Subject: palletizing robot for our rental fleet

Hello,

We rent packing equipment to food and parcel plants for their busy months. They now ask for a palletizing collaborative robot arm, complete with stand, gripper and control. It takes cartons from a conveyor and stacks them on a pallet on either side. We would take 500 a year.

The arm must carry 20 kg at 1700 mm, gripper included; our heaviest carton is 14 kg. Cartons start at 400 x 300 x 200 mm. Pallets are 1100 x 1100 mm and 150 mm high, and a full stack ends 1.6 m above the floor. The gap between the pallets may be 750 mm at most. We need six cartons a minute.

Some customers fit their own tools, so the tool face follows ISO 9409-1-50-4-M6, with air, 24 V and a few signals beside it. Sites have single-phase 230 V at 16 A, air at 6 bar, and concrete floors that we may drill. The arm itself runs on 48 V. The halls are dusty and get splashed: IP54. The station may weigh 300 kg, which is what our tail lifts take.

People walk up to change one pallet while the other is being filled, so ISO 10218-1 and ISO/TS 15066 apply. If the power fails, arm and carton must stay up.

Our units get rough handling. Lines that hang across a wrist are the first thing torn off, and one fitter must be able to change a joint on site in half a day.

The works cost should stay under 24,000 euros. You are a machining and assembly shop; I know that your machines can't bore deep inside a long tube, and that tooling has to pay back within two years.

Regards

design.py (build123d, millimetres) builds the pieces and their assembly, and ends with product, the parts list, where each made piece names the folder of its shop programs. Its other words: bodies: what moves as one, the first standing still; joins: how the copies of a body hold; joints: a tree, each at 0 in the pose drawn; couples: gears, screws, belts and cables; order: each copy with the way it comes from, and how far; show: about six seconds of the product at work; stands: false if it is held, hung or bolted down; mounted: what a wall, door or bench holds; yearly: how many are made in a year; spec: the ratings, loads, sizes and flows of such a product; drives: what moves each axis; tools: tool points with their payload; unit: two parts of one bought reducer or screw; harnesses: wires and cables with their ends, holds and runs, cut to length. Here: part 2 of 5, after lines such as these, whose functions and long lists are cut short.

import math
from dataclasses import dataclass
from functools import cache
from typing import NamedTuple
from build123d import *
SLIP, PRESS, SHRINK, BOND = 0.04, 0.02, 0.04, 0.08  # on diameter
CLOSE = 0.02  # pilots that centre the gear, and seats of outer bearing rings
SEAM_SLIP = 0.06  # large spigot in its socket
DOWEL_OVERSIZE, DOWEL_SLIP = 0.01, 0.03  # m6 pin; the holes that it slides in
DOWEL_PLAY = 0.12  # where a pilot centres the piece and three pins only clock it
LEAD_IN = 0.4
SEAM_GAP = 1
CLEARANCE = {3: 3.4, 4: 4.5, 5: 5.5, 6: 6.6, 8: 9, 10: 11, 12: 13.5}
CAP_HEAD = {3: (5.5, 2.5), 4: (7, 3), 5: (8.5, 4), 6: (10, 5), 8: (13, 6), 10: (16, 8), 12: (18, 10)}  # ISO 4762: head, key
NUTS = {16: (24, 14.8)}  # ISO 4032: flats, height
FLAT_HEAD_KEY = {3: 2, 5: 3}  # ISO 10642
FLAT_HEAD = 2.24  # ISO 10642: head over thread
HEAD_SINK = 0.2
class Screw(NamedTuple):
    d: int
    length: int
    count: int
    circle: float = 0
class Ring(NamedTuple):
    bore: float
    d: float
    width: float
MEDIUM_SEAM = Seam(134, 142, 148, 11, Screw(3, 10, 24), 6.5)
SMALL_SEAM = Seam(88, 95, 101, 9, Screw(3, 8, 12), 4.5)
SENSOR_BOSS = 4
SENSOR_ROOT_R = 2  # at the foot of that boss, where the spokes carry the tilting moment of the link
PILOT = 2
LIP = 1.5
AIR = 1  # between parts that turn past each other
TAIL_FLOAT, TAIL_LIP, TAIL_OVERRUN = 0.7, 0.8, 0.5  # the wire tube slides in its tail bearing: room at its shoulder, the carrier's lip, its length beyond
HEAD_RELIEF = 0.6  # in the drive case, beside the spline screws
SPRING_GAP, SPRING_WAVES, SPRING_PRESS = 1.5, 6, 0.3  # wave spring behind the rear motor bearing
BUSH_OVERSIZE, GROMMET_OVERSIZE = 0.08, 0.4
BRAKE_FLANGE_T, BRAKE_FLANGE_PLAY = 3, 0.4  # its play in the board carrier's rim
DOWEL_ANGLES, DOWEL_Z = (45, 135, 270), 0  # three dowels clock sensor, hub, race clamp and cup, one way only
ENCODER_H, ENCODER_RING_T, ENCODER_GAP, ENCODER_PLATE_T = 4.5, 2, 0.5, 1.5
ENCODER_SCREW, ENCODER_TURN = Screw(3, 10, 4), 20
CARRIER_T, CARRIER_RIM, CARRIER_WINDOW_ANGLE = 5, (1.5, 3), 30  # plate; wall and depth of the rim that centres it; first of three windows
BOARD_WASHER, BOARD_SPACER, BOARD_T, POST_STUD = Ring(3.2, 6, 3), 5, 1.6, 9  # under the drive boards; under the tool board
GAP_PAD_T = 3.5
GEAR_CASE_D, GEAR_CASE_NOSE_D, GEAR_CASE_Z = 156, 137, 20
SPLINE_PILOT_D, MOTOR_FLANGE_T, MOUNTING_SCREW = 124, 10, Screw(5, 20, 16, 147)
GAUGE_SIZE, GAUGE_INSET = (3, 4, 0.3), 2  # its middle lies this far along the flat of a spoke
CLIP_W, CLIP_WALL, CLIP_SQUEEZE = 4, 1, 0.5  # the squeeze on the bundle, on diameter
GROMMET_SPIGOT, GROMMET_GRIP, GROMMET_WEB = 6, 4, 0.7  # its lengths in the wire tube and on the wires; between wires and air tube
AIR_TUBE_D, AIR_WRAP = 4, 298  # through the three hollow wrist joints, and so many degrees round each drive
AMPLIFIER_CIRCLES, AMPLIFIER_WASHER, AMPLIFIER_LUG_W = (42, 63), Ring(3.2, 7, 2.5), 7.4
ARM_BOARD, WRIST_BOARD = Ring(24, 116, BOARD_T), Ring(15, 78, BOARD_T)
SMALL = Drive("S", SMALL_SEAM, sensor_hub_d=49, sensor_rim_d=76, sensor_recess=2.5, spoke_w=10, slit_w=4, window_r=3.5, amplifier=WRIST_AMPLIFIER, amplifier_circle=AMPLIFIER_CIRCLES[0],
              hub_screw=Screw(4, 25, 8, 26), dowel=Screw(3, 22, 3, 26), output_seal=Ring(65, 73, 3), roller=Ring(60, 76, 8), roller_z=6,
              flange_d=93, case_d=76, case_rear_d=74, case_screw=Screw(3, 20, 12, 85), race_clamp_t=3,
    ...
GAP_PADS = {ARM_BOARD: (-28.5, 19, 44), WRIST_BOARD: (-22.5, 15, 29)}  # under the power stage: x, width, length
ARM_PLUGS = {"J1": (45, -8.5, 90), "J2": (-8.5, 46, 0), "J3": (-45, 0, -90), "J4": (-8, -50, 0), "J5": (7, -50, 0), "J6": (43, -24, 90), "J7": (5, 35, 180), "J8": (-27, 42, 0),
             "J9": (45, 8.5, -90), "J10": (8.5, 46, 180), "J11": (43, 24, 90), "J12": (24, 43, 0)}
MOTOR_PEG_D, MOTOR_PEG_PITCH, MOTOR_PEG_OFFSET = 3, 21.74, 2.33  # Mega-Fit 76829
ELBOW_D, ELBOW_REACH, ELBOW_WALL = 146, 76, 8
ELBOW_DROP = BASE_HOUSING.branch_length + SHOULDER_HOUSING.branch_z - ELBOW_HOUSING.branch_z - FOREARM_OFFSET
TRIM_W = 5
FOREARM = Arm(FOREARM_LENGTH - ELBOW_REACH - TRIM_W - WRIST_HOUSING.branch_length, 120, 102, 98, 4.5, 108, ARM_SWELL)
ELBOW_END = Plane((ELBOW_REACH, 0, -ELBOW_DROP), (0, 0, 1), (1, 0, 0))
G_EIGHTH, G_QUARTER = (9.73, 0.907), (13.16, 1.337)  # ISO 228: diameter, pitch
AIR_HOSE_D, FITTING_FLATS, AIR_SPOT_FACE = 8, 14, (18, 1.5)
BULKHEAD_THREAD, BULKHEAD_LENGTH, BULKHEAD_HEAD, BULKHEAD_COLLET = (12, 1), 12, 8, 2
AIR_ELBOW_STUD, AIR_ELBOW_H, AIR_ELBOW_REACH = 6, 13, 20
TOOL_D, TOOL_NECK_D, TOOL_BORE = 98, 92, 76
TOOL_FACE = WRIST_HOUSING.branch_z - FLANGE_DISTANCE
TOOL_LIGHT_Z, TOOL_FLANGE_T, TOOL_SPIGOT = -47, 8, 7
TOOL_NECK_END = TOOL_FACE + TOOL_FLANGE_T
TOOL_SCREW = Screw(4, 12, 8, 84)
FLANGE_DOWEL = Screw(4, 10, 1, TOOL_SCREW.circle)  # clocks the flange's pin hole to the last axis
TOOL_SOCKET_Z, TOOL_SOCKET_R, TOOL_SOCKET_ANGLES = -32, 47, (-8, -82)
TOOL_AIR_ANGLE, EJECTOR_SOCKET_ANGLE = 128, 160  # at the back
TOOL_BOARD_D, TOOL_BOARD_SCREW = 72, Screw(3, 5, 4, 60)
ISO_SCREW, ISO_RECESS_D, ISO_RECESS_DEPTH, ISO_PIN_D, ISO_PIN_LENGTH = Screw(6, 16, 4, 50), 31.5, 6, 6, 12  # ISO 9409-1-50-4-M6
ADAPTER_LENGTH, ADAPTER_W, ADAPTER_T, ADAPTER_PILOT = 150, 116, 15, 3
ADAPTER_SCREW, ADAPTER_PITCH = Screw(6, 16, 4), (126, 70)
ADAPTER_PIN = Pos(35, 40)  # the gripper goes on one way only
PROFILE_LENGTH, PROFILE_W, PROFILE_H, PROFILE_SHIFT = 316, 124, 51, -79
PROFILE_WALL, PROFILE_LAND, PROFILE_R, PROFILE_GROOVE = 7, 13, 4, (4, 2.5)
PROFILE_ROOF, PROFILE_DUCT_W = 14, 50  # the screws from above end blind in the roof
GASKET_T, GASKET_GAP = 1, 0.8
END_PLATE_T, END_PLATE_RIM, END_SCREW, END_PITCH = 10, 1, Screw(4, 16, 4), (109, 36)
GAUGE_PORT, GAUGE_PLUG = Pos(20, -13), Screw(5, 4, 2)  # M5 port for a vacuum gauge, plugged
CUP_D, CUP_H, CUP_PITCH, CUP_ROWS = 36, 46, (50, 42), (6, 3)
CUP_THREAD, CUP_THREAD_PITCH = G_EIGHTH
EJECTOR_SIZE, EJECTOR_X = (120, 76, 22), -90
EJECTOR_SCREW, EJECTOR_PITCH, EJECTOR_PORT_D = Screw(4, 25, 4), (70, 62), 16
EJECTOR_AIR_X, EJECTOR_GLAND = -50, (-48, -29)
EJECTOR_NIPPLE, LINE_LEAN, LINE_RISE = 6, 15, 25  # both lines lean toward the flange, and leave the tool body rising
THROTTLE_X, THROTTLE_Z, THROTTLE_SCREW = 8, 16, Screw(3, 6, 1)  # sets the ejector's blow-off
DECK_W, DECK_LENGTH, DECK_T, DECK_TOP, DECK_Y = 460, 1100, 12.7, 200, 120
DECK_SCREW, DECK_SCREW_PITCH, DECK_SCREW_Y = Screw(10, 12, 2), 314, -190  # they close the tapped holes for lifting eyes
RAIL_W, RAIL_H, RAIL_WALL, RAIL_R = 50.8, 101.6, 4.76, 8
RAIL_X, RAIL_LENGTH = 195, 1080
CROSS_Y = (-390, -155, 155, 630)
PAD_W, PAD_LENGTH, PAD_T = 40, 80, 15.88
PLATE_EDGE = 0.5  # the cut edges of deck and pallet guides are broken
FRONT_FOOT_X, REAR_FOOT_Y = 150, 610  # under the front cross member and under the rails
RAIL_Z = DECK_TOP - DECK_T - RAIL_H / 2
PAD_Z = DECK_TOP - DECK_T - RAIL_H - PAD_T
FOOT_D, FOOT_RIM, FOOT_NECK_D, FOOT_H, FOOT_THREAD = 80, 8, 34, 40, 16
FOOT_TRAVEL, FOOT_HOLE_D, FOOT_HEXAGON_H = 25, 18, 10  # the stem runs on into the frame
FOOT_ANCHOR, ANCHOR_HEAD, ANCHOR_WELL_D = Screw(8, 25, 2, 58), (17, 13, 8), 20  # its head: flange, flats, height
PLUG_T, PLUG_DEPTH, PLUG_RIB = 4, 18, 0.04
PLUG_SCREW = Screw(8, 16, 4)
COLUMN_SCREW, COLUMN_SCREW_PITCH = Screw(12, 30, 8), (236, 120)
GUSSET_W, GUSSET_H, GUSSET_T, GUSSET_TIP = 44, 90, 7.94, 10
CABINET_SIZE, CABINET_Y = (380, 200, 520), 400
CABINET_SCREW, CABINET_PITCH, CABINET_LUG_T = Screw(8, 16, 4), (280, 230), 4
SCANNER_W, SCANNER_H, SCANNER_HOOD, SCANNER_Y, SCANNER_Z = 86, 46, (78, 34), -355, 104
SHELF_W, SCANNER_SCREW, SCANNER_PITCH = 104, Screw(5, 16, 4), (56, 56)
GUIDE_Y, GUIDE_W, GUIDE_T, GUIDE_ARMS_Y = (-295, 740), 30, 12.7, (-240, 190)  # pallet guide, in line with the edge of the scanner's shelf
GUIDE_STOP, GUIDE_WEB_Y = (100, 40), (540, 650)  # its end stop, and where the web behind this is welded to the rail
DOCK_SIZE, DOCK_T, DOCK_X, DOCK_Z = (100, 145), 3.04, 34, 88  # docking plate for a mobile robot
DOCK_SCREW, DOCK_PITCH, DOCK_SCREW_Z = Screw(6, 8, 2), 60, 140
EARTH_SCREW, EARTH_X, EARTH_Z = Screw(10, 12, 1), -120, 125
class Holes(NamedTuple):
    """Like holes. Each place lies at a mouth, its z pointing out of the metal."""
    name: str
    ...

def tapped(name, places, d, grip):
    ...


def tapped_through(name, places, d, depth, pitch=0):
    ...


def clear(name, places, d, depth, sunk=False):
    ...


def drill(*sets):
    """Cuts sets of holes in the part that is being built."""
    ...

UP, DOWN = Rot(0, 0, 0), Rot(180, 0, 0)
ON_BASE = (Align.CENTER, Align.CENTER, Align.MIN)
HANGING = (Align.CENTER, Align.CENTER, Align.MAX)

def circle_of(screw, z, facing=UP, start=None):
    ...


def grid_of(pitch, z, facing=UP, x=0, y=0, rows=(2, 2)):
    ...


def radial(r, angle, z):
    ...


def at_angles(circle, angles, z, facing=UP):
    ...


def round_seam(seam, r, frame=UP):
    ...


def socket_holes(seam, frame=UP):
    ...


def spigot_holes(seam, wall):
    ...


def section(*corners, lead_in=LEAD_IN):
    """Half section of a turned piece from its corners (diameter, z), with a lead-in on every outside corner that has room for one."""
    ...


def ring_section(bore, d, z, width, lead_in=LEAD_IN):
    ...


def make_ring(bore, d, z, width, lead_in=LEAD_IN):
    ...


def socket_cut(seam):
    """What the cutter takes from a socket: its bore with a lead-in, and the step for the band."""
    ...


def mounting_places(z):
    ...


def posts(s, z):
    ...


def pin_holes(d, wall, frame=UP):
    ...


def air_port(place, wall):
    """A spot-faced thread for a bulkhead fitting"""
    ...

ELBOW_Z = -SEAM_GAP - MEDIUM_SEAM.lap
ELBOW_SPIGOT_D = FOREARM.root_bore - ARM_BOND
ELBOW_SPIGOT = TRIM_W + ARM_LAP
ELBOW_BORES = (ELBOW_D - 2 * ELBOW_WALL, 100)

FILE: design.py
def elbow_body(start_d, end_d):
    """A quarter bend that narrows from the elbow joint to the forearm."""
    sections = []
    for k in range(9):
        ease = (k / 8) ** 2 * (3 - 2 * k / 8)
        arm = ELBOW_REACH + ease * (ELBOW_DROP + ELBOW_Z - ELBOW_REACH)
        with BuildSketch(Pos(ELBOW_REACH, 0, ELBOW_Z) * Rot(0, -90 * k / 8, 0) * Pos(-arm, 0, 0)) as across:
            Circle((start_d + ease * (end_d - start_d)) / 2)
        sections.append(across.sketch)
    with BuildPart() as bend:
        loft(sections)
    return bend.part


def elbow_room(past=1):
    with BuildPart() as room:
        add(elbow_body(*ELBOW_BORES))
        ends = room.faces().filter_by(GeomType.PLANE).sort_by(Axis.X)
        extrude(ends[0], -ELBOW_Z + past, dir=(0, 0, 1))
        extrude(ends[-1], ELBOW_SPIGOT + past, dir=(1, 0, 0))
    return room.part


def elbow_holes():
    return socket_holes(MEDIUM_SEAM), pin_holes(ELBOW_SPIGOT_D, (ELBOW_SPIGOT_D - ELBOW_BORES[1]) / 2, ELBOW_END.offset(TRIM_W).location)


@cache
def make_elbow():
    with BuildPart() as elbow:
        add(elbow_body(ELBOW_D, FOREARM.root_d))
        Cylinder(ELBOW_D / 2 - 1, -ELBOW_Z, align=HANGING)
        add(socket_cut(MEDIUM_SEAM), mode=Mode.SUBTRACT)
        with Locations(ELBOW_END):
            Cylinder(ELBOW_SPIGOT_D / 2, ELBOW_SPIGOT, align=ON_BASE)
        chamfer(elbow.faces().sort_by(Axis.X)[-1].edges(), LEAD_IN)
        add(elbow_room(), mode=Mode.SUBTRACT)
        drill(*elbow_holes())
    return elbow.part


TRIM_RING = Ring(ELBOW_SPIGOT_D, FOREARM.root_d + 0.6, TRIM_W)


@cache
def make_trim_ring():
    return make_ring(TRIM_RING.bore, TRIM_RING.d, 0, TRIM_W, 0)


# ================================================================ made pieces of a drive
def torque_sensor_section(s):
    bore, d, boss = s.tube_bore + 4, s.seam.spigot_d - SEAM_SLIP, s.sensor_hub_d - 2 - SLIP
    outline = section((bore, s.sensor_floor), (s.sensor_rim_d, s.sensor_floor), (s.sensor_rim_d, s.sensor_z), (d, s.sensor_z), (d, 0), (boss, 0), (boss, SENSOR_BOSS), (bore, SENSOR_BOSS))
    with BuildSketch(Plane.XZ) as half:
        add(Plane.XZ.to_local_coords(outline.face()))
        fillet(half.vertices().sort_by_distance((boss / 2, 0, 0))[0], SENSOR_ROOT_R)
    return half.sketch


def torque_sensor_windows(s):
    """Four windows leave four spokes; the slit in each puts the strain under the gauges."""
    inner, outer = s.sensor_hub_d / 2, s.sensor_rim_d / 2 - 0.5
    with BuildSketch() as windows:
        Circle(outer)
        Circle(inner, mode=Mode.SUBTRACT)
        with PolarLocations(0, 2, angular_range=180):
            Rectangle(s.seam.spigot_d, s.spoke_w, mode=Mode.SUBTRACT)
        fillet(windows.vertices(), s.window_r)
        with PolarLocations((inner + outer) / 2 + 0.5, 4):
            SlotOverall(outer - inner - 2, s.slit_w)
    return windows.sketch


def amplifier_places(s, z):
    """On the sensor's hub, between the hub screws."""
    return circle_of(Screw(3, 5, 2, s.amplifier_circle), z, DOWN, start=90 * AMPLIFIER_CIRCLES.index(s.amplifier_circle))


def dowel_places(s, z, facing=UP):
    return at_angles(s.dowel.circle, DOWEL_ANGLES, z, facing)


def dowel_holes(s, z, facing, depth, play=DOWEL_PLAY, through=True):
    return Holes("dowels", dowel_places(s, z, facing), s.dowel.d + play, depth, through=through, reamed=True)


def torque_sensor_holes(s):
    seam = s.seam
    if s is not SMALL:  # blind, as some lie in line with a spoke
        seam_holes = tapped("seam screws", round_seam(seam, seam.spigot_d / 2), seam.screw.d, seam.screw.length - (seam.step_d - seam.spigot_d) / 2)
    else:
        seam_holes = spigot_holes(seam, (seam.spigot_d - s.sensor_rim_d) / 2 + 0.5)
    return (clear("hub screws", circle_of(s.hub_screw, s.sensor_floor, DOWN), s.hub_screw.d, SENSOR_BOSS - s.sensor_floor, sunk=True),
            tapped("amplifier screws", amplifier_places(s, s.sensor_floor), 3, 4.5), dowel_holes(s, SENSOR_BOSS, UP, SENSOR_BOSS - DOWEL_Z + 0.5, through=False), seam_holes)


@cache
def make_torque_sensor(s):
    with BuildPart() as sensor:
        revolve(torque_sensor_section(s), Axis.Z)
        extrude(torque_sensor_windows(s), s.sensor_z, both=True, mode=Mode.SUBTRACT)
        drill(*torque_sensor_holes(s))
    return sensor.part


def output_hub_section(s, stock=0):
    """The wire tube's head lies in a counterbore, shut in by the sensor; the chamfer at the mouth clears the sensor's root radius."""
    bore, head, recess = s.tube_d + SLIP, s.tube_d + 2.2, s.sensor_hub_d - 2
    track, seat, end = s.output_seal.bore + stock, s.roller.bore + PRESS / 2 + stock, s.hub_end + stock / 5
    mouth = recess + 2 * (SENSOR_ROOT_R - AIR)
    return section((bore, SENSOR_BOSS + PILOT), (head, SENSOR_BOSS + PILOT), (head, SENSOR_BOSS), (recess, SENSOR_BOSS), (recess, SENSOR_ROOT_R), (mouth, AIR), (track, AIR), (track, s.roller_z),
                   (seat, s.roller_z), (seat, end), (bore, end))


def output_hub_holes(s):
    depth = s.hub_end - SENSOR_BOSS
    return clear("hub screws", circle_of(s.hub_screw, s.hub_end), s.hub_screw.d, depth), dowel_holes(s, s.hub_end, UP, depth, play=0)


@cache
def make_output_hub(s):
    with BuildPart() as hub:
        revolve(output_hub_section(s), Axis.Z)
        drill(*output_hub_holes(s))
    return hub.part


def race_clamp_section(s):
    bore, pilot, d, recess, z = s.cup_boss.bore, s.roller.bore - CLOSE / 2, s.output_seal.bore, s.cup_boss.d + CLOSE / 2, s.roller_end - PILOT
    return section((bore, z), (pilot, z), (pilot, s.roller_end), (d, s.roller_end), (d, s.gear_z + LIP), (recess, s.gear_z + LIP), (recess, s.gear_z), (bore, s.gear_z))


def race_clamp_holes(s):
    z, depth = s.roller_end - PILOT, PILOT + s.race_clamp_t
    return clear("hub screws", circle_of(s.hub_screw, z, DOWN), s.hub_screw.d, depth), dowel_holes(s, z, DOWN, depth)


@cache
def make_race_clamp(s):
    with BuildPart() as clamp:
        revolve(race_clamp_section(s), Axis.Z)
        drill(*race_clamp_holes(s))
    return clamp.part


def clamp_ring_section(s):
    seal, d = s.output_seal, s.flange_d - SEAM_SLIP
    return section((seal.d, AIR), (d, AIR), (d, s.roller_z), (seal.d - 2, s.roller_z), (seal.d - 2, AIR + seal.width), (seal.d, AIR + seal.width))


def clamp_ring_holes(s):
    screws = clear("drive screws", circle_of(s.case_screw, AIR, DOWN), s.case_screw.d, s.roller_z - AIR, sunk=True)
    heads = Holes("mounting screws", mounting_places(AIR), CAP_HEAD[MOUNTING_SCREW.d][0] + 1, s.roller_z - AIR, through=True)
    return (screws, heads) if s.split else (screws,)


@cache
def make_clamp_ring(s):
    with BuildPart() as ring:
        revolve(clamp_ring_section(s), Axis.Z)
        drill(*clamp_ring_holes(s))
    return ring.part


def gear_case_section(s):
    roller, shoulder, bore, nose = s.roller.d + CLOSE, s.output_seal.d + 2, SPLINE_PILOT_D + CLOSE, GEAR_CASE_NOSE_D - SEAM_SLIP
    return section((roller, s.flange_z), (nose, s.flange_z), (nose, GEAR_CASE_Z), (GEAR_CASE_D, GEAR_CASE_Z), (GEAR_CASE_D, s.spline_z), (bore, s.spline_z),
                   (bore, s.gear_z), (shoulder, s.gear_z), (shoulder, s.roller_end), (roller, s.roller_end))


def gear_case_holes(s):
    return (tapped("drive screws", circle_of(s.case_screw, GEAR_CASE_Z, DOWN) + mounting_places(GEAR_CASE_Z), s.case_screw.d, s.case_screw_z + s.case_screw.length - GEAR_CASE_Z),
            tapped("spline screws", circle_of(s.spline_screw, s.spline_z), s.spline_screw.d, s.spline_screw.length - s.spline.width - MOTOR_FLANGE_T))


@cache
def make_gear_case(s):
    with BuildPart() as case:
        revolve(gear_case_section(s), Axis.Z)
        drill(*gear_case_holes(s))
    return case.part


def drive_case_section(s):
    stator, seal = s.stator.d + BOND, s.shaft_seal
    if s.split:
        pilot, back = SPLINE_PILOT_D + CLOSE, s.gear_end + MOTOR_FLANGE_T
        front = [(pilot, s.floor_z), (pilot, s.gear_end), (s.spline.d, s.gear_end), (s.spline.d, back), (s.case_rear_d, back)]
    else:
        flange, roller, gear = s.flange_d - SEAM_SLIP, s.roller.d + CLOSE, s.spline.d + CLOSE
        front = [(gear, s.gear_end), (gear, s.spline_z + 2), (gear + HEAD_RELIEF, s.spline_z + 1), (gear + HEAD_RELIEF, s.roller_end), (roller, s.roller_end), (roller, s.flange_z),
                 (flange, s.flange_z), (flange, s.flange_end), (s.case_d, s.flange_end), (s.case_d, s.floor_end), (s.case_rear_d, s.floor_end + 4)]
    return section(*front, (s.case_rear_d, s.case_end), (stator, s.case_end), (stator, s.stack_z), (s.stator.d - 2, s.stack_z), (s.stator.d - 2, s.floor_end),
                   (s.ball_seat_d, s.floor_end), (s.ball_seat_d, s.ball_z), (seal.d - 2, s.ball_z), (seal.d - 2, s.ball_z - LIP), (seal.d, s.ball_z - LIP), (seal.d, s.floor_z))


def spline_screw_places(s):
    return circle_of(s.spline_screw, s.gear_end + MOTOR_FLANGE_T) if s.split else circle_of(s.spline_screw, s.spline_z, DOWN)


def brake_places(s, z, facing=UP):
    """The brake's own screws lie in the windows of the board carrier."""
    return circle_of(s.brake_screw, z, facing, start=CARRIER_WINDOW_ANGLE)


def carrier_places(s, z, facing=UP):
    return circle_of(s.carrier_screw, z, facing, start=CARRIER_WINDOW_ANGLE + 60)


def drive_case_holes(s):
    grip = s.case_end - min(s.carrier_z - s.brake_screw.length, s.carrier_top - s.carrier_screw.d - HEAD_SINK - s.carrier_screw.length)
    rear = tapped("brake and carrier screws", brake_places(s, s.case_end) + carrier_places(s, s.case_end), s.brake_screw.d, grip)
    if s.split:
        return clear("spline screws", circle_of(s.spline_screw, s.gear_end, DOWN), s.spline_screw.d, MOTOR_FLANGE_T), rear
    return (clear("drive screws", circle_of(s.case_screw, s.flange_z, DOWN), s.case_screw.d, s.flange_end - s.flange_z), rear,
            tapped("spline screws", circle_of(s.spline_screw, s.gear_end, DOWN), s.spline_screw.d, s.spline_screw.length - s.spline.width))


@cache
def make_drive_case(s):
    with BuildPart() as case:
        revolve(drive_case_section(s), Axis.Z)
        with Locations((-s.stator.d / 2, 0, s.stack_end)):  # the motor leads leave through this notch
            Box(30, s.lead_notch, s.case_end - s.stack_end, align=ON_BASE, mode=Mode.SUBTRACT)
        drill(*drive_case_holes(s))
    return case.part


def motor_shaft_section(s, stock=0):
    """A lip seal in its nose runs on the wire tube and keeps the gear's grease from brake and encoders."""
    seal, cam, journal, collar = s.tube_seal, s.cam_bore + SHRINK + stock, s.ball.bore + PRESS / 2 + stock, s.rotor_bore + 3
    brake, encoder, cam_end, seal_end = s.brake_seat_d + SHRINK + stock, s.encoder_seat_d + PRESS + stock, s.gear_end - AIR, s.spline_z + seal.width
    return section((seal.d, s.spline_z), (cam, s.spline_z), (cam, cam_end), (journal, cam_end), (journal, s.floor_end), (s.ball.bore + 3, s.floor_end), (s.ball.bore + 3, s.floor_end + AIR),
                   (collar, s.floor_end + AIR + 1.5), (collar, s.stack_z), (s.rotor_bore, s.stack_z), (s.rotor_bore, s.rear_ball_z), (journal, s.rear_ball_z), (journal, s.brake_z + AIR),
                   (brake, s.brake_z + AIR), (brake, s.brake_end + ENCODER_GAP), (encoder, s.brake_end + ENCODER_GAP), (encoder, s.shaft_end),
                   (seal.d - 2, s.shaft_end), (seal.d - 2, seal_end), (seal.d, seal_end), lead_in=0.3)


@cache
def make_motor_shaft(s):
    with BuildPart() as shaft:
        revolve(motor_shaft_section(s), Axis.Z)
    return shaft.part


def rotor_ring_section(s):
    return ring_section(s.rotor_bore + BOND, s.stator.bore - 2, s.stack_end, s.winding - 1)


@cache
def make_rotor_ring(s):
    with BuildPart() as ring:
        revolve(rotor_ring_section(s), Axis.Z)
    return ring.part


def end_shield_section(s):
    """Its spigot centres the brake, and its rim the board carrier."""
    pilot, seat, lip, spigot = s.stator.d + BOND - SLIP, s.ball_seat_d, s.ball.d - 4, s.brake_pilot_d - SEAM_SLIP
    return section((seat, s.shield_z), (pilot, s.shield_z), (pilot, s.case_end), (s.case_rear_d, s.case_end), (s.case_rear_d, s.brake_z), (spigot, s.brake_z), (spigot, s.brake_z + LIP),
                   (lip, s.brake_z + LIP), (lip, s.brake_z - LIP), (seat, s.brake_z - LIP))


def end_shield_holes(s):
    return (clear("brake and carrier screws", brake_places(s, s.case_end, DOWN) + carrier_places(s, s.case_end, DOWN), s.brake_screw.d, s.brake_z - s.case_end),)


@cache
def make_end_shield(s):
    with BuildPart() as shield:
        revolve(end_shield_section(s), Axis.Z)
        drill(*end_shield_holes(s))
    return shield.part


def board_carrier_section(s):
    """A cup over brake and encoders. It takes the power stage's heat to the drive case, and holds the wire tube's tail bearing."""
    rim, skirt, recess, seat, lip = s.case_rear_d + CLOSE, s.brake_d + AIR, s.output_ring_d + 2 * AIR, s.tail.d - PRESS / 2, s.tail.d - 2
    foot, seat_end, boss = s.brake_z - CARRIER_RIM[1], s.tail_z + s.tail.width, s.tail.d + 5
    return section((rim, foot), (s.carrier_d, foot), (s.carrier_d, s.carrier_top), (boss, s.carrier_top), (boss, seat_end + TAIL_LIP), (lip, seat_end + TAIL_LIP), (lip, seat_end), (seat, seat_end),
                   (seat, s.tail_z), (recess, s.tail_z), (recess, s.output_ring_z), (skirt, s.output_ring_z), (skirt, s.carrier_z), (rim, s.carrier_z), lead_in=0.3)


def board_carrier_holes(s):
    return (clear("carrier screws", carrier_places(s, s.carrier_top), s.carrier_screw.d, s.carrier_top - s.carrier_z, sunk=True),
            tapped_through("cap posts", posts(s, s.carrier_top), 3, CARRIER_T))


@cache
def make_board_carrier(s):
    with BuildPart() as carrier:
        revolve(board_carrier_section(s), Axis.Z)
        with Locations(*brake_places(s, s.output_ring_z)):  # windows for the brake's screws and for the leads
            Box(s.window_w, s.window_w, s.output_ring_z, align=HANGING, mode=Mode.SUBTRACT)
        drill(*board_carrier_holes(s))
    return carrier.part


def wire_tube_section(s, stock=0):
    """Its tail has a shoulder for the output encoder's shim and ring, and floats in the tail bearing: only the crossed roller bearing locates it."""
    head, d, ring, tail = s.tube_d + 2, s.tube_d + stock, s.ring_seat_d + PRESS + stock, s.tail.bore - PRESS / 2 + stock
    step, end = s.tail_z - TAIL_FLOAT, s.tail_z + s.tail.width + TAIL_OVERRUN
    return section((s.tube_bore, SENSOR_BOSS), (head, SENSOR_BOSS), (head, SENSOR_BOSS + PILOT), (d, SENSOR_BOSS + PILOT), (d, s.shim_z), (ring, s.shim_z),
                   (ring, step), (tail, step), (tail, end), (s.tube_bore, end), lead_in=0.3)


@cache
def make_wire_tube(s):
    with BuildPart() as tube:
        revolve(wire_tube_section(s), Axis.Z)
    return tube.part


def board_outline(bore, d, places):
    with BuildSketch() as outline:
        Circle(d / 2)
        if bore:
            Circle(bore / 2, mode=Mode.SUBTRACT)
        with Locations(*[(p.position.X, p.position.Y) for p in places]):
            Circle(1.6, mode=Mode.SUBTRACT)
    return outline.sketch


@cache
def make_drive_board(size, s):
    with BuildPart() as board:
        extrude(board_outline(size.bore, size.d, posts(s, 0)), size.width)
        if size is ARM_BOARD:
            with Locations(*grid_of((0, MOTOR_PEG_PITCH), size.width, x=ARM_PLUGS["J3"][0] - MOTOR_PEG_OFFSET, rows=(1, 2))):
                Hole(MOTOR_PEG_D / 2)
    return board.part


def amplifier_outline(s):
    """A ring; the large one reaches the sensor's hub by two lugs."""
    bore, d, _ = s.amplifier
    with BuildSketch() as outline:
        Circle(d / 2)
        Circle(bore / 2, mode=Mode.SUBTRACT)
        if s.amplifier_circle < bore:
            with PolarLocations(bore / 2, 2, start_angle=90):
                SlotCenterToCenter(bore - s.amplifier_circle, AMPLIFIER_LUG_W)
            fillet([v for v in outline.vertices() if abs(v.Y) > s.amplifier_circle / 2 + 1], 1)
        with Locations(*[(p.position.X, p.position.Y) for p in amplifier_places(s, 0)]):
            Circle(AMPLIFIER_WASHER.bore / 2, mode=Mode.SUBTRACT)
    return outline.sketch


@cache
def make_amplifier(s):
    with BuildPart() as board:
        extrude(amplifier_outline(s), s.amplifier.width)
    return board.part


# ================================================================ bought parts of a drive
@cache
def make_circular_spline(s):  # the gear set is drawn round and without its teeth
    with BuildPart() as spline:
        revolve(ring_section(s.spline.bore, s.spline.d, s.spline_z, s.spline.width), Axis.Z)
        if s.split:
            revolve(ring_section(s.spline.bore, SPLINE_PILOT_D, s.spline_z - LIP, s.spline.width + 2 * LIP), Axis.Z)
        drill(clear("spline screws", circle_of(s.spline_screw, s.spline_z, DOWN), s.spline_screw.d, s.spline.width))
    return spline.part


def flexspline_holes(s):
    return tapped_through("hub screws", circle_of(s.hub_screw, s.gear_z, DOWN), s.hub_screw.d, s.cup_boss.width)


@cache
def make_flexspline(s):
    boss, d, web, mouth = s.cup_boss, s.spline.bore - 0.4, s.gear_z + LIP + AIR, s.gear_end - AIR
    with BuildPart() as cup:
        revolve(section((boss.bore, s.gear_z), (boss.d, s.gear_z), (boss.d, web), (d, web), (d, mouth), (d - 1.6, mouth), (d - 1.6, web + 0.8), (boss.d, web + 0.8),
                        (boss.d, s.gear_z + boss.width), (boss.bore, s.gear_z + boss.width)), Axis.Z)
        drill(flexspline_holes(s), dowel_holes(s, s.gear_z, DOWN, s.cup_boss.width))
    return cup.part


@cache
def make_wave_generator(s):
    d, race, front, back = s.spline.bore - 2.4, s.gear_size / 10, s.spline_z, s.gear_end - AIR
    with BuildPart() as cam:
        revolve(ring_section(s.cam_bore, d, front, back - front), Axis.Z)
        revolve(ring_section(d - 6 * race, d - 2 * race, front, 1, 0), Axis.Z, mode=Mode.SUBTRACT)
    return cam.part


@cache
def make_inner_race(bearing):
    return make_ring(bearing.bore, bearing.bore + 0.33 * (bearing.d - bearing.bore), 0, bearing.width)


@cache
def make_outer_race(bearing):
    """The outer ring, with the rolling elements and their shields as one recessed band"""
    (bore, d, width), span = bearing, bearing.d - bearing.bore
    inner, outer = bore + 0.33 * span + 0.1, d - 0.33 * span
    with BuildPart() as race:
        revolve(section((inner, 0.5), (outer, 0.5), (outer, 0), (d, 0), (d, width), (outer, width), (outer, width - 0.5), (inner, width - 0.5)), Axis.Z)
    return race.part


@cache
def make_wave_spring(s):
    """Sets the preload of the motor's bearings: 220, 185 and 135 N in the three sizes."""
    swing, points = (SPRING_GAP + SPRING_PRESS - s.spring_t) / 2, 8 * SPRING_WAVES
    middle = s.brake_z - LIP - (SPRING_GAP + s.spring_t) / 2
    rims = [Edge.make_spline([Vector(d / 2, 0, middle + swing * math.cos(k * math.pi / 4)).rotate(Axis.Z, 360 * k / points) for k in range(points)], periodic=True, parameters=list(range(points + 1)))
            for d in (s.ball.d - 5, s.ball.d - 0.6)]
    with BuildPart() as spring:
        add(Solid.extrude(Face.make_surface_from_curves(*rims), (0, 0, s.spring_t)))
    return spring.part


@cache
def make_lip_seal(size):
    bore, d, width = size
    with BuildPart() as seal:
        revolve(section((bore + 2, 0), (d, 0), (d, width), (d - 2.4, width), (d - 2.4, 1), (bore + 3.2, 1), (bore + 1.6, width - 0.5), (bore, width - 0.5), (bore, width - 1.2)), Axis.Z)
    return seal.part


@cache
def make_stator(s):
    (bore, d, _), front, back = s.stator, s.stack_z - s.winding, s.stack_end + s.winding
    with BuildPart() as stator:
        revolve(section((bore, s.stack_z), (bore + 2, s.stack_z), (bore + 2, front), (d - 4, front), (d - 4, s.stack_z), (d, s.stack_z), (d, s.stack_end), (d - 4, s.stack_end),
                        (d - 4, back), (bore + 2, back), (bore + 2, s.stack_end), (bore, s.stack_end)), Axis.Z)
    return stator.part


@cache
def make_rotor(s):
    return make_ring(s.rotor_bore + BOND, s.stator.bore - 1, s.stack_z, s.stator.width)


def head_feet(s, z):
    return circle_of(ENCODER_SCREW._replace(circle=s.head_circle), z, start=ENCODER_TURN)


def brake_holes(s):
    return tapped_through("encoder screws", head_feet(s, s.brake_end), ENCODER_SCREW.d, ENCODER_SCREW.length - ENCODER_H + 0.3)


@cache
def make_brake_body(s):
    bore, pocket, flange, z = s.brake_seat_d + 8, s.brake_d - 8, s.case_rear_d - BRAKE_FLANGE_PLAY, s.brake_z
    with BuildPart() as body:
        revolve(section((s.brake_pilot_d, z), (flange, z), (flange, z + BRAKE_FLANGE_T), (s.brake_d, z + BRAKE_FLANGE_T), (s.brake_d, s.brake_end), (bore, s.brake_end),
                        (bore, z + 5), (pocket, z + 5), (pocket, z + 2), (s.brake_pilot_d, z + 2)), Axis.Z)
        drill(clear("brake screws", brake_places(s, s.carrier_z) + carrier_places(s, s.carrier_z), s.brake_screw.d, BRAKE_FLANGE_T), brake_holes(s))
    return body.part


@cache
def make_brake_disc(s):
    bore, hub, d, z = s.brake_seat_d, s.brake_seat_d + 6, s.brake_d - 10, s.brake_z
    with BuildPart() as disc:
        revolve(section((bore, z + AIR), (hub, z + AIR), (hub, z + 2.2), (d, z + 2.2), (d, z + 4.8), (hub, z + 4.8), (hub, s.brake_end - AIR), (bore, s.brake_end - AIR)), Axis.Z)
    return disc.part


def make_encoder_ring(bore, d, z):
    """A light press against a shoulder or shim, which sets its reading gap; a puller takes it off by two holes."""
    with BuildPart() as ring:
        revolve(ring_section(bore, d, z, ENCODER_RING_T), Axis.Z)
        with Locations(*at_angles(bore + 7, (0, 180), z + ENCODER_RING_T)):
            Hole(1.25)
    return ring.part


@cache
def make_motor_encoder_ring(s):
    return make_encoder_ring(s.encoder_seat_d, s.motor_ring_d, s.brake_end + ENCODER_GAP)


@cache
def make_output_encoder_ring(s):
    return make_encoder_ring(s.ring_seat_d, s.output_ring_d, s.output_ring_z)


@cache
def make_encoder_head(s):
    """One plate on four feet reads the motor's ring below it and the output's ring above."""
    top, d = s.brake_end + ENCODER_H, ENCODER_SCREW.d
    with BuildPart() as head:
        revolve(ring_section(s.tube_d + 3, s.head_circle + 8, top - ENCODER_PLATE_T, ENCODER_PLATE_T, 0), Axis.Z)
        with Locations(*head_feet(s, s.brake_end)):
            Cylinder(3, ENCODER_H, align=ON_BASE)
        drill(Holes("encoder screws", head_feet(s, top), 3.2, ENCODER_H, through=True, countersink=FLAT_HEAD * d))
    return head.part


@cache
def make_tail_bush(s):
    """Sits in the board's bore and is narrower than the wire tube, so that the wires never touch the tube's turning mouth."""
    bore, d, head, top = s.tube_bore - 1, s.board.bore + BUSH_OVERSIZE, s.board.bore + 1.6, s.board_top + 2
    with BuildPart() as bush:
        revolve(section((bore, s.board_z), (d, s.board_z), (d, s.board_top), (head, s.board_top), (head, top), (bore, top), lead_in=0), Axis.Z)
        fillet(bush.edges().group_by(Axis.Z)[-1].sort_by(SortBy.RADIUS)[0], 2)
    return bush.part


@cache
def make_gap_pad(size):
    with BuildPart() as pad:
        Box(*GAP_PADS[size][1:], GAP_PAD_T)
    return pad.part

@cache
def make_grommet(s):
    """Sits in the wire tube and grips the wires only at its outer end, level with the sensor's face, so that they twist along the whole joint."""
    z, d, head, grip = SENSOR_BOSS, s.tube_bore + GROMMET_OVERSIZE, s.tube_bore + 4 + GROMMET_OVERSIZE, s.sensor_floor + GROMMET_GRIP
    relief = s.bundle_d + (AIR_TUBE_D + 2 * GROMMET_WEB if s.air else 3)
    with BuildPart() as grommet:  # its slit is a knife cut and isn't drawn
        revolve(section((0, s.sensor_floor), (head, s.sensor_floor), (head, z), (d, z), (d, z + GROMMET_SPIGOT), (relief, z + GROMMET_SPIGOT), (relief, grip), (0, grip), lead_in=0.3), Axis.Z)
        with Locations((0, s.bundle_y, grip)):
            Hole(s.bundle_d / 2, GROMMET_GRIP)
        if s.air:
            with Locations((0, s.air_y, grip)):
                Hole(AIR_TUBE_D / 2, GROMMET_GRIP)
    return grommet.part


def gauge_places(s):
    """At the roots of the four spokes, where these bend most."""
    root = math.sqrt((s.sensor_hub_d / 2 + s.window_r) ** 2 - (s.spoke_w / 2 + s.window_r) ** 2)
    return [Rot(0, 0, turn) * Pos(root + GAUGE_INSET, s.spoke_w / 2, s.sensor_floor / 2) * Rot(-90, 0, 0) for turn in (0, 90, 180, 270)]


@cache
def make_strain_gauge():
    with BuildPart() as gauge:
        Box(*GAUGE_SIZE, align=ON_BASE)
    return gauge.part


SPACER_AF, SPACER_TAPPED, SPACER_STUD = 5.5, 4, 5


@cache
def make_spacer(length, stud=SPACER_STUD):
    """M3 hexagon spacer, male and female."""
    with BuildPart() as spacer:
        with BuildSketch():
            RegularPolygon(SPACER_AF / 2, 6, major_radius=False)
        extrude(amount=length)
        Cylinder(1.5, stud, align=HANGING)
        with Locations((0, 0, length)):
            Hole(1.5, spacer_depth(length))
    return spacer.part


def clip_eye(bundle_d):
    return Pos(0, SPACER_AF / 2 + CLIP_WALL + bundle_d / 2) * Rot(0, -90, 0)


@cache
def make_post_clip(bundle_d):
    """A nylon clamp on a hexagon spacer latches shut round the bundle, squeezes it and takes the twist off the plugs; drawn shut, without its hinge"""
    r = bundle_d / 2 + CLIP_WALL - 0.1
    with BuildPart() as clip:
        Cylinder(SPACER_AF / 2 + 1.5 * CLIP_WALL, CLIP_W)
        with Locations(clip_eye(bundle_d)):
            Cylinder(r, CLIP_W)
            with Locations((0, r)):
                Box(3 * CLIP_WALL, 2 * CLIP_WALL, CLIP_W)
            Cylinder((bundle_d - CLIP_SQUEEZE) / 2, 2 * CLIP_W, mode=Mode.SUBTRACT)
        with BuildSketch():
            RegularPolygon(SPACER_AF / 2, 6, major_radius=False)
        extrude(amount=CLIP_W, both=True, mode=Mode.SUBTRACT)
    return clip.part


def spacer_depth(length):
    return SPACER_TAPPED if length == BOARD_SPACER else 2 * SPACER_TAPPED


@cache
def make_cap_screw(screw):  # ISO 4762
    head, key = CAP_HEAD[screw.d]
    with BuildPart() as bolt:
        Cylinder(head / 2, screw.d, align=ON_BASE)
        Cylinder(screw.d / 2, screw.length, align=HANGING)
        with BuildSketch(Plane.XY.offset(screw.d)):
            RegularPolygon(key / 2, 6, major_radius=False)
        extrude(amount=-0.55 * screw.d, mode=Mode.SUBTRACT)
    return bolt.part


@cache
def make_flat_screw(screw):  # ISO 10642
    d, head = screw.d, FLAT_HEAD * screw.d
    with BuildPart() as bolt:
        revolve(section((0, 0), (head, 0), (d, (d - head) / 2), (d, -screw.length), (0, -screw.length), lead_in=0), Axis.Z)
        with BuildSketch():
            RegularPolygon(FLAT_HEAD_KEY[d] / 2, 6, major_radius=False)
        extrude(amount=-0.44 * d, mode=Mode.SUBTRACT)
    return bolt.part


@cache
def make_dome_screw(screw):
    """The domed socket screw of a plug or fitting."""
    d = screw.d
    with BuildPart() as bolt:
        Cylinder(d, d / 2, align=ON_BASE)
        fillet(bolt.edges().sort_by(Axis.Z)[-1], d / 3)
        Cylinder(d / 2, screw.length, align=HANGING)
        with BuildSketch(Plane.XY.offset(d / 2)):
            RegularPolygon(CAP_HEAD[d][1] / 2, 6, major_radius=False)
        extrude(amount=-0.4 * d, mode=Mode.SUBTRACT)
    return bolt.part


@cache
def make_washer(bore, d, thickness):
    return make_ring(bore, d, 0, thickness, 0)


# ================================================================ tool end
TOOL_SOCKETS = [radial(TOOL_SOCKET_R, angle, TOOL_SOCKET_Z) for angle in TOOL_SOCKET_ANGLES]
EJECTOR_SOCKET = radial(TOOL_SOCKET_R, EJECTOR_SOCKET_ANGLE, TOOL_SOCKET_Z)
TOOL_PORT = air_port(radial(TOOL_D / 2, TOOL_AIR_ANGLE, TOOL_SOCKET_Z), (TOOL_D - TOOL_BORE) / 2)
TOOL_SOCKET_FACE_D = 16


def tool_body_section():
    seam, rim, floor = SMALL_SEAM, -SEAM_GAP, SMALL.sensor_z
    return section((seam.spigot_d, rim), (seam.step_d, rim), (seam.step_d, floor), (TOOL_D, floor), (TOOL_D, TOOL_LIGHT_Z), (TOOL_NECK_D, TOOL_LIGHT_Z),
                   (TOOL_NECK_D, TOOL_NECK_END), (TOOL_BORE, TOOL_NECK_END), (TOOL_BORE, floor), (seam.spigot_d, floor))


def tool_body_holes():
    return (tapped("flange screws", circle_of(TOOL_SCREW, TOOL_NECK_END, DOWN), TOOL_SCREW.d, TOOL_SCREW.length - TOOL_FLANGE_T + TOOL_SCREW.d + HEAD_SINK),
            Holes("flange's dowel", circle_of(FLANGE_DOWEL, TOOL_NECK_END, DOWN, start=0), FLANGE_DOWEL.d + DOWEL_SLIP, FLANGE_DOWEL.length / 2 + 0.5, reamed=True),
            tapped_through("tool sockets", [*TOOL_SOCKETS, EJECTOR_SOCKET], 8, 10, 1), socket_holes(SMALL_SEAM),
            Holes("light holes", [radial(TOOL_NECK_D / 2, 45 * k, TOOL_LIGHT_Z - 7) for k in range(8)], 9, 9, through=True))


@cache
def make_tool_body():
    with BuildPart() as body:
        revolve(tool_body_section(), Axis.Z)
        with Locations(*TOOL_SOCKETS, EJECTOR_SOCKET):
            Cylinder(TOOL_SOCKET_FACE_D / 2, 5, align=ON_BASE, mode=Mode.SUBTRACT)
        drill(*tool_body_holes(), TOOL_PORT)
    return body.part


TOOL_LIGHT = Ring(TOOL_NECK_D + 0.4, TOOL_D + 0.4, TOOL_LIGHT_Z - TOOL_NECK_END - 0.2)


@cache
def make_tool_light_ring():
    return make_ring(TOOL_LIGHT.bore, TOOL_LIGHT.d, TOOL_NECK_END, TOOL_LIGHT.width, 0)


def tool_flange_section():
    spigot, top = TOOL_BORE - SEAM_SLIP, TOOL_NECK_END + TOOL_SPIGOT
    return section((0, top), (spigot, top), (spigot, TOOL_NECK_END), (TOOL_D, TOOL_NECK_END), (TOOL_D, TOOL_FACE), (0, TOOL_FACE))


def tool_board_places(z):
    return circle_of(TOOL_BOARD_SCREW, z, start=20)


ISO_PIN = Pos(ISO_SCREW.circle / 2, 0, 0)


def tool_flange_holes():
    return (clear("flange screws", circle_of(TOOL_SCREW, TOOL_FACE, DOWN), TOOL_SCREW.d, TOOL_FLANGE_T, sunk=True),
            tapped("tool screws", circle_of(ISO_SCREW, TOOL_FACE, DOWN), ISO_SCREW.d, 7.5),
            Holes("pin hole", [Pos(0, 0, TOOL_FACE) * ISO_PIN * DOWN], ISO_PIN_D, 7, reamed=True),
            tapped("board spacers", tool_board_places(TOOL_NECK_END + TOOL_SPIGOT), 3, SPACER_STUD),
            Holes("flange's dowel", circle_of(FLANGE_DOWEL, TOOL_NECK_END, start=0), FLANGE_DOWEL.d, FLANGE_DOWEL.length / 2, reamed=True))


@cache
def make_tool_flange():
    with BuildPart() as flange:
        revolve(tool_flange_section(), Axis.Z)
        with Locations((0, 0, TOOL_FACE)):
            Cylinder(ISO_RECESS_D / 2, ISO_RECESS_DEPTH, align=ON_BASE, mode=Mode.SUBTRACT)
            Cone(ISO_RECESS_D / 2 + LEAD_IN, ISO_RECESS_D / 2, LEAD_IN, align=ON_BASE, mode=Mode.SUBTRACT)
        drill(*tool_flange_holes())
    return flange.part


@cache
def make_tool_board():
    with BuildPart() as board:
        extrude(board_outline(0, TOOL_BOARD_D, tool_board_places(0)), BOARD_T)
    return board.part


@cache
def make_receptacle(thread, length, flats, nose_d, nose):
    """A round panel socket: its thread below z = 0, a hexagon and the coupling nose above."""
    with BuildPart() as socket:
        Cylinder(thread / 2, length, align=HANGING)
        with BuildSketch():
            RegularPolygon(flats / 2, 6, major_radius=False)
        extrude(amount=nose / 2)
        Cylinder(nose_d / 2, nose, align=ON_BASE)
        with Locations((0, 0, nose)):
            Hole(nose_d / 2 - 1, 1)
    return socket.part


TOOL_RECEPTACLE = (8, 10, 11, 9, 7)  # M8 round socket


def elbow_thread(place):
    return tapped_through("air elbow", [place], G_EIGHTH[0], AIR_ELBOW_STUD + 1.5, G_EIGHTH[1])


@cache
def make_air_bulkhead():
    """A push-in socket for the air tube in its threaded end, and G1/8 in its head."""
    with BuildPart() as bulkhead:
        with BuildSketch():
            RegularPolygon(FITTING_FLATS / 2, 6, major_radius=False)
        extrude(amount=BULKHEAD_HEAD)
        Cylinder(BULKHEAD_THREAD[0] / 2, BULKHEAD_LENGTH, align=HANGING)
        Cylinder(AIR_TUBE_D, BULKHEAD_LENGTH + BULKHEAD_COLLET, align=HANGING)
        Hole(AIR_TUBE_D / 2 - 0.5)
        drill(elbow_thread(Pos(0, 0, BULKHEAD_HEAD)))
    return bulkhead.part


ELBOW_MOUTH = radial(AIR_ELBOW_REACH, 0, AIR_ELBOW_H)


@cache
def make_air_elbow():
    """A push-in elbow that swivels on its G1/8 stud."""
    r, bore = FITTING_FLATS / 2 - 0.2, AIR_HOSE_D / 2 - 1
    with BuildPart() as elbow:
        Cylinder(r - 1, AIR_ELBOW_H, align=ON_BASE)
        with Locations(ELBOW_MOUTH):
            Cylinder(r - 1.5, 3, align=HANGING)
        with Locations(ELBOW_MOUTH * Pos(0, 0, -2)):
            Cylinder(r, AIR_ELBOW_REACH + r, align=HANGING)
        fillet(elbow.edges().sort_by(Axis.X)[0], 2.5)
        with BuildSketch():
            RegularPolygon(FITTING_FLATS / 2, 6, major_radius=False)
        extrude(amount=5)
        Cylinder(G_EIGHTH[0] / 2, AIR_ELBOW_STUD, align=HANGING)
        with Locations((0, 0, AIR_ELBOW_H)):
            Cylinder(bore - 0.5, AIR_ELBOW_H + AIR_ELBOW_STUD, align=HANGING, mode=Mode.SUBTRACT)
        with Locations(ELBOW_MOUTH):
            Cylinder(bore, AIR_ELBOW_REACH + bore, align=HANGING, mode=Mode.SUBTRACT)
    return elbow.part


@cache
def make_dowel(d, length):  # ISO 2338, ISO 8734
    with BuildPart() as pin:
        Cylinder(d / 2, length, align=ON_BASE)
        chamfer(pin.edges().filter_by(GeomType.CIRCLE), round(d / 10, 1))
    return pin.part


# ================================================================ gripper
def adapter_outline():
    with BuildSketch() as outline:
        RectangleRounded(ADAPTER_LENGTH, ADAPTER_W, 6)
    return outline.sketch


def adapter_holes():
    return (clear("gripper screws", grid_of(ADAPTER_PITCH, 0), ADAPTER_SCREW.d, ADAPTER_T, sunk=True), Holes("pin hole", [ISO_PIN], ISO_PIN_D, ISO_PIN_LENGTH / 2, reamed=True),
            clear("tool screws", circle_of(ISO_SCREW, -ADAPTER_T, DOWN), ISO_SCREW.d, ADAPTER_T, sunk=True),
            Holes("gripper's pin", [Pos(0, 0, -ADAPTER_T) * ADAPTER_PIN * DOWN], ISO_PIN_D, ISO_PIN_LENGTH / 2, reamed=True))


@cache
def make_adapter():
    with BuildPart() as adapter:
        extrude(adapter_outline(), -ADAPTER_T)
        Cylinder((ISO_RECESS_D - SLIP) / 2, ADAPTER_PILOT, align=ON_BASE)
        chamfer(adapter.edges().sort_by(Axis.Z)[-1], LEAD_IN)
        drill(*adapter_holes())
    return adapter.part


def gripper_profile_outline():
    """The extrusion: one vacuum chamber, lands for all screws so that none opens into it, a groove along each side."""
    with BuildSketch() as chamber:
        Rectangle(PROFILE_W - 2 * PROFILE_WALL, PROFILE_H - 2 * PROFILE_ROOF)
        Rectangle(PROFILE_W - 2 * PROFILE_LAND, PROFILE_H / 2 - PROFILE_WALL, align=(Align.CENTER, Align.MAX))
        Rectangle(PROFILE_DUCT_W, PROFILE_H / 2 - PROFILE_WALL, align=(Align.CENTER, Align.MIN))
        fillet(chamber.vertices(), 2.5)
    with BuildSketch() as outline:
        RectangleRounded(PROFILE_W, PROFILE_H, PROFILE_R)
        add(chamber.sketch, mode=Mode.SUBTRACT)
        with GridLocations(PROFILE_W, 0, 2, 1):
            RectangleRounded(2 * PROFILE_GROOVE[1], PROFILE_GROOVE[0], 1, mode=Mode.SUBTRACT)
    return outline.sketch


PROFILE_ENDS = [Rot(0, 0, turn) * Plane.YZ.offset(PROFILE_LENGTH / 2).location for turn in (0, 180)]
CUP_PLACES = grid_of(CUP_PITCH, -PROFILE_H / 2, DOWN, rows=CUP_ROWS)


def gripper_profile_holes():
    top = PROFILE_H / 2
    return (tapped("adapter screws", grid_of(ADAPTER_PITCH, top, x=-PROFILE_SHIFT), ADAPTER_SCREW.d, 7),
            tapped("ejector screws", grid_of(EJECTOR_PITCH, top, x=EJECTOR_X), EJECTOR_SCREW.d, 7),
            Holes("adapter's pin", [Pos(-PROFILE_SHIFT, 0, top) * ADAPTER_PIN], ISO_PIN_D + DOWEL_SLIP, ISO_PIN_LENGTH / 2 + 1, reamed=True),
            Holes("vacuum port", [Pos(EJECTOR_X, 0, top)], EJECTOR_PORT_D, PROFILE_WALL, through=True),
            tapped_through("cup ports", CUP_PLACES, CUP_THREAD, PROFILE_WALL, CUP_THREAD_PITCH),
            tapped("end screws", [end * p for end in PROFILE_ENDS for p in grid_of(END_PITCH, 0)], END_SCREW.d, 10))


@cache
def make_gripper_profile():
    with BuildPart() as profile:
        extrude(Plane.YZ * gripper_profile_outline(), PROFILE_LENGTH / 2, both=True)
        drill(*gripper_profile_holes())
    return profile.part


def end_plate_outline():
    with BuildSketch() as outline:
        RectangleRounded(PROFILE_W + 2 * END_PLATE_RIM, PROFILE_H + 2 * END_PLATE_RIM, PROFILE_R + END_PLATE_RIM)
    return outline.sketch


def end_plate_holes():
    return (clear("end screws", grid_of(END_PITCH, END_PLATE_T), END_SCREW.d, END_PLATE_T, sunk=True),
            tapped_through("gauge port", [GAUGE_PORT * Pos(0, 0, END_PLATE_T)], GAUGE_PLUG.d, END_PLATE_T))


@cache
def make_end_plate():
    with BuildPart() as plate:
        extrude(end_plate_outline(), END_PLATE_T)
        drill(*end_plate_holes())
    return plate.part


@cache
def make_end_gasket():
    with BuildPart() as gasket:
        with BuildSketch():
            RectangleRounded(PROFILE_W, PROFILE_H, PROFILE_R)
            with GridLocations(*END_PITCH, 2, 2):
                Circle(CLEARANCE[END_SCREW.d] / 2, mode=Mode.SUBTRACT)
            with Locations(GAUGE_PORT):
                Circle(CLEARANCE[END_SCREW.d] / 2, mode=Mode.SUBTRACT)
        extrude(amount=GASKET_T)
    return gasket.part


@cache
def make_ejector_gasket():
    with BuildPart() as gasket:
        with BuildSketch():
            RectangleRounded(*EJECTOR_SIZE[:2], 4)
            Circle(EJECTOR_PORT_D / 2, mode=Mode.SUBTRACT)
            with GridLocations(*EJECTOR_PITCH, 2, 2):
                Circle(CLEARANCE[EJECTOR_SCREW.d] / 2, mode=Mode.SUBTRACT)
        extrude(amount=GASKET_T)
    return gasket.part


NIPPLE = Pos(*EJECTOR_GLAND, EJECTOR_SIZE[2]) * Rot(0, LINE_LEAN, 0)
EJECTOR_AIR = Plane.XZ.offset(EJECTOR_SIZE[1] / 2).location * Pos(EJECTOR_AIR_X, EJECTOR_SIZE[2] / 2)
THROTTLE = Plane.XZ.offset(EJECTOR_SIZE[1] / 2).location * Pos(THROTTLE_X, THROTTLE_Z)


@cache
def make_ejector():
    length, width, height = EJECTOR_SIZE
    with BuildPart() as ejector:
        Box(length, width, height, align=ON_BASE)
        fillet(ejector.edges().filter_by(Axis.Z), 4)
        with Locations(NIPPLE):
            Cylinder(7, 2 * EJECTOR_NIPPLE)
        Cylinder(EJECTOR_PORT_D / 2, height - 6, align=ON_BASE, mode=Mode.SUBTRACT)
        with Locations(THROTTLE):
            Hole(THROTTLE_SCREW.d / 2, THROTTLE_SCREW.length)
        drill(clear("ejector screws", grid_of(EJECTOR_PITCH, height), EJECTOR_SCREW.d, height, sunk=True), elbow_thread(EJECTOR_AIR))
    return ejector.part


@cache
def make_suction_cup():
    """Two and a half bellows on a G1/8 stem."""
    folds = [(17, 0), (17, 7), (CUP_D - 2, 13), (CUP_D - 2, 15), (22, 21), (CUP_D - 2, 27), (CUP_D - 2, 29), (22, 35), (CUP_D, CUP_H - 3), (CUP_D, CUP_H)]
    with BuildPart() as cup:
        revolve(section((4, -PROFILE_WALL), (CUP_THREAD, -PROFILE_WALL), (CUP_THREAD, 0), *folds, *[(d - 4, z) for d, z in folds[:0:-1]], (4, 7), lead_in=0), Axis.Z)
    return cup.part


# ================================================================ stand
def make_box_tube(w, h, wall, r, length):
    with BuildPart() as tube:
        with BuildSketch():
            RectangleRounded(w, h, r)
            RectangleRounded(w - 2 * wall, h - 2 * wall, r - wall, mode=Mode.SUBTRACT)
        extrude(amount=length)
    return tube.part


CROSS_LENGTH = 2 * RAIL_X - RAIL_W


def rail_holes():
    return (Holes("foot stem", [radial(RAIL_H / 2, -90, DECK_Y + RAIL_LENGTH / 2 - REAR_FOOT_Y)], FOOT_HOLE_D, RAIL_WALL + 1, through=True),)


@cache
def make_rail():
    with BuildPart() as rail:
        add(make_box_tube(RAIL_W, RAIL_H, RAIL_WALL, RAIL_R, RAIL_LENGTH))
        drill(*rail_holes())
    return rail.part


PLUG_THREAD = tapped_through("spreading screw", [Pos(0, 0, PLUG_T)], PLUG_SCREW.d, PLUG_T + PLUG_DEPTH)


@cache
def make_rail_plug():
    """Covers the sawn end; its ribs are drawn as the tube has folded them"""
    w, h, r = RAIL_W - 2 * (RAIL_WALL - PLUG_RIB), RAIL_H - 2 * (RAIL_WALL - PLUG_RIB), RAIL_R - RAIL_WALL + PLUG_RIB
    with BuildPart() as plug:
        with BuildSketch():
            RectangleRounded(RAIL_W, RAIL_H, RAIL_R)
        extrude(amount=PLUG_T, taper=20)
        with BuildSketch():
            RectangleRounded(w - 4, h - 4, 2)
        extrude(amount=-PLUG_DEPTH)
        with BuildSketch(*[Plane.XY.offset(-k * PLUG_DEPTH / 4) for k in (1, 2, 3)]):
            RectangleRounded(w, h, r)
        extrude(amount=-1.5)
        Box(w - 9, h - 9, PLUG_DEPTH, align=HANGING, mode=Mode.SUBTRACT)
        Box(w - 9, 2 * PLUG_SCREW.d, PLUG_DEPTH, align=HANGING)
        drill(PLUG_THREAD)
    return plug.part


@cache
def make_cross_member():
    return make_box_tube(RAIL_W, RAIL_H, RAIL_WALL, RAIL_R, CROSS_LENGTH)


FRAME_FRONT = Plane.XZ.offset(RAIL_W / 2 - CROSS_Y[0]).location
CROSS_MEMBERS = [Plane.YZ.offset(-CROSS_LENGTH / 2).location * Pos(y, RAIL_Z) for y in CROSS_Y]
DOCK_HOLES = grid_of((DOCK_PITCH, 0), 0, x=DOCK_X, y=DOCK_SCREW_Z, rows=(2, 1))


def front_member_holes():
    face = CROSS_MEMBERS[0].inverse() * FRAME_FRONT
    return (tapped_through("docking plate", [face * place for place in DOCK_HOLES], DOCK_SCREW.d, RAIL_WALL),
            tapped_through("earth screw", [face * Pos(EARTH_X, EARTH_Z)], EARTH_SCREW.d, RAIL_WALL),
            Holes("foot stems", [radial(RAIL_H / 2, -90, CROSS_LENGTH / 2 + side * FRONT_FOOT_X) for side in (-1, 1)], FOOT_HOLE_D, RAIL_WALL + 1, through=True))


@cache
def make_front_member():
    with BuildPart() as member:
        add(make_cross_member())
        drill(*front_member_holes())
    return member.part


def docking_plate_outline():
    with BuildSketch() as outline:
        with Locations((DOCK_X, DOCK_Z)):
            RectangleRounded(*DOCK_SIZE, 5)
        with Locations(*DOCK_HOLES):
            Circle(CLEARANCE[DOCK_SCREW.d] / 2, mode=Mode.SUBTRACT)
    return outline.sketch


@cache
def make_docking_plate():
    with BuildPart() as plate:
        extrude(docking_plate_outline(), DOCK_T)
    return plate.part


def pallet_guide_outline():
    """A bar on two arms and a web, which carries the end stop for the pallet's corner block; x runs out from the rail."""
    (front, stop), (web, web_end), corner = GUIDE_Y, GUIDE_WEB_Y, (Align.MIN, Align.MIN)
    with BuildSketch() as outline:
        with Locations((SHELF_W - GUIDE_W, front)):
            Rectangle(GUIDE_W, stop - front, align=corner)
        with Locations((SHELF_W - GUIDE_W, stop)):
            Rectangle(GUIDE_W + GUIDE_STOP[0], GUIDE_STOP[1], align=corner)
        with Locations(*[(0, y) for y in GUIDE_ARMS_Y]):
            Rectangle(SHELF_W, GUIDE_W, align=corner)
        Polygon((0, web), (SHELF_W - GUIDE_W, web), (SHELF_W - GUIDE_W, stop + GUIDE_STOP[1]), (0, web_end), align=None)
        fillet([v for v in outline.vertices() if v.X > 1], 4)
    return outline.sketch


@cache
def make_pallet_guide():
    with BuildPart() as guide:
        extrude(pallet_guide_outline(), GUIDE_T)
        chamfer(guide.edges().filter_by(Plane.XY), PLATE_EDGE)
    return guide.part


def column_screw_places(z):
    return grid_of(COLUMN_SCREW_PITCH, z) + grid_of(COLUMN_SCREW_PITCH[::-1], z)


def deck_screw_places(z):
    return grid_of((DECK_SCREW_PITCH, 0), z, y=DECK_SCREW_Y, rows=(2, 1))


def deck_holes():
    return (tapped_through("lifting eyes", deck_screw_places(DECK_T), DECK_SCREW.d, DECK_T),
            tapped_through("column screws", column_screw_places(DECK_T), COLUMN_SCREW.d, DECK_T),
            tapped_through("cabinet screws", grid_of(CABINET_PITCH, DECK_T, y=CABINET_Y), CABINET_SCREW.d, DECK_T))


def deck_outline():
    with BuildSketch() as outline:
        with Locations((0, DECK_Y)):
            RectangleRounded(DECK_W, DECK_LENGTH, 15)
    return outline.sketch


@cache
def make_deck():
    with BuildPart() as deck:
        extrude(deck_outline(), DECK_T)
        chamfer(deck.edges().filter_by(Plane.XY), PLATE_EDGE)
        drill(*deck_holes())
    return deck.part


def foot_pad_outline():
    with BuildSketch() as outline:
        RectangleRounded(PAD_W, PAD_LENGTH, 4)
    return outline.sketch


def foot_pad_holes():
    return (tapped_through("foot", [Pos(0, 0, PAD_T)], FOOT_THREAD, PAD_T),)


@cache
def make_foot_pad():
    with BuildPart() as pad:
        extrude(foot_pad_outline(), PAD_T)
        drill(*foot_pad_holes())
    return pad.part


FOOT_TOP = round(PAD_Z + PAD_T + FOOT_TRAVEL)


@cache
def make_levelling_foot():
    """A bell with two wells for floor screws; the stem turns in it on a captive collar, and so takes a pull too."""
    with BuildPart() as foot:
        revolve(section((0, 0), (FOOT_D, 0), (FOOT_D, FOOT_RIM + 2), (FOOT_NECK_D, FOOT_H), (FOOT_THREAD, FOOT_H), (FOOT_THREAD, FOOT_TOP), (0, FOOT_TOP), lead_in=0), Axis.Z)
        with Locations(*circle_of(FOOT_ANCHOR, FOOT_H, start=0)):
            CounterBoreHole(CLEARANCE[FOOT_ANCHOR.d] / 2, ANCHOR_WELL_D / 2, FOOT_H - FOOT_RIM, FOOT_H)
        with BuildSketch(Plane.XY.offset(FOOT_H)):
            RegularPolygon(NUTS[FOOT_THREAD][0] / 2, 6, major_radius=False)
        extrude(amount=FOOT_HEXAGON_H)
    return foot.part


@cache
def make_foot_anchor():
    """A screw in a sleeve that is set in the floor from a template; only what stands above the floor is drawn"""
    flange, flats, head = ANCHOR_HEAD
    with BuildPart() as anchor:
        Cylinder(FOOT_ANCHOR.d / 2, FOOT_RIM, align=HANGING)
        Cylinder(flange / 2, 1.5, align=ON_BASE)
        with BuildSketch():
            RegularPolygon(flats / 2, 6, major_radius=False)
        extrude(amount=head)
    return anchor.part


@cache
def make_nut(d):  # ISO 4032
    flats, height = NUTS[d]
    with BuildPart() as nut:
        with BuildSketch():
            RegularPolygon(flats / 2, 6, major_radius=False)
            Circle(d / 2, mode=Mode.SUBTRACT)
        extrude(amount=height)
    return nut.part


def shelf_outline():
    with BuildSketch() as outline:
        Rectangle(SHELF_W, SHELF_W)
        fillet(outline.vertices().group_by(Axis.X)[0], 25)
    return outline.sketch


def shelf_holes():
    return (clear("scanner screws", grid_of(SCANNER_PITCH, 0, DOWN), SCANNER_SCREW.d, GUSSET_T),)


@cache
def make_scanner_shelf():
    with BuildPart() as shelf:
        extrude(shelf_outline(), GUSSET_T)
        drill(*shelf_holes())
    return shelf.part


SCANNER_SOCKET = radial(SCANNER_W / 2, 90, SCANNER_H / 2)


def scanner_holes():
    return tapped("scanner screws", grid_of(SCANNER_PITCH, 0, DOWN), SCANNER_SCREW.d, 8)
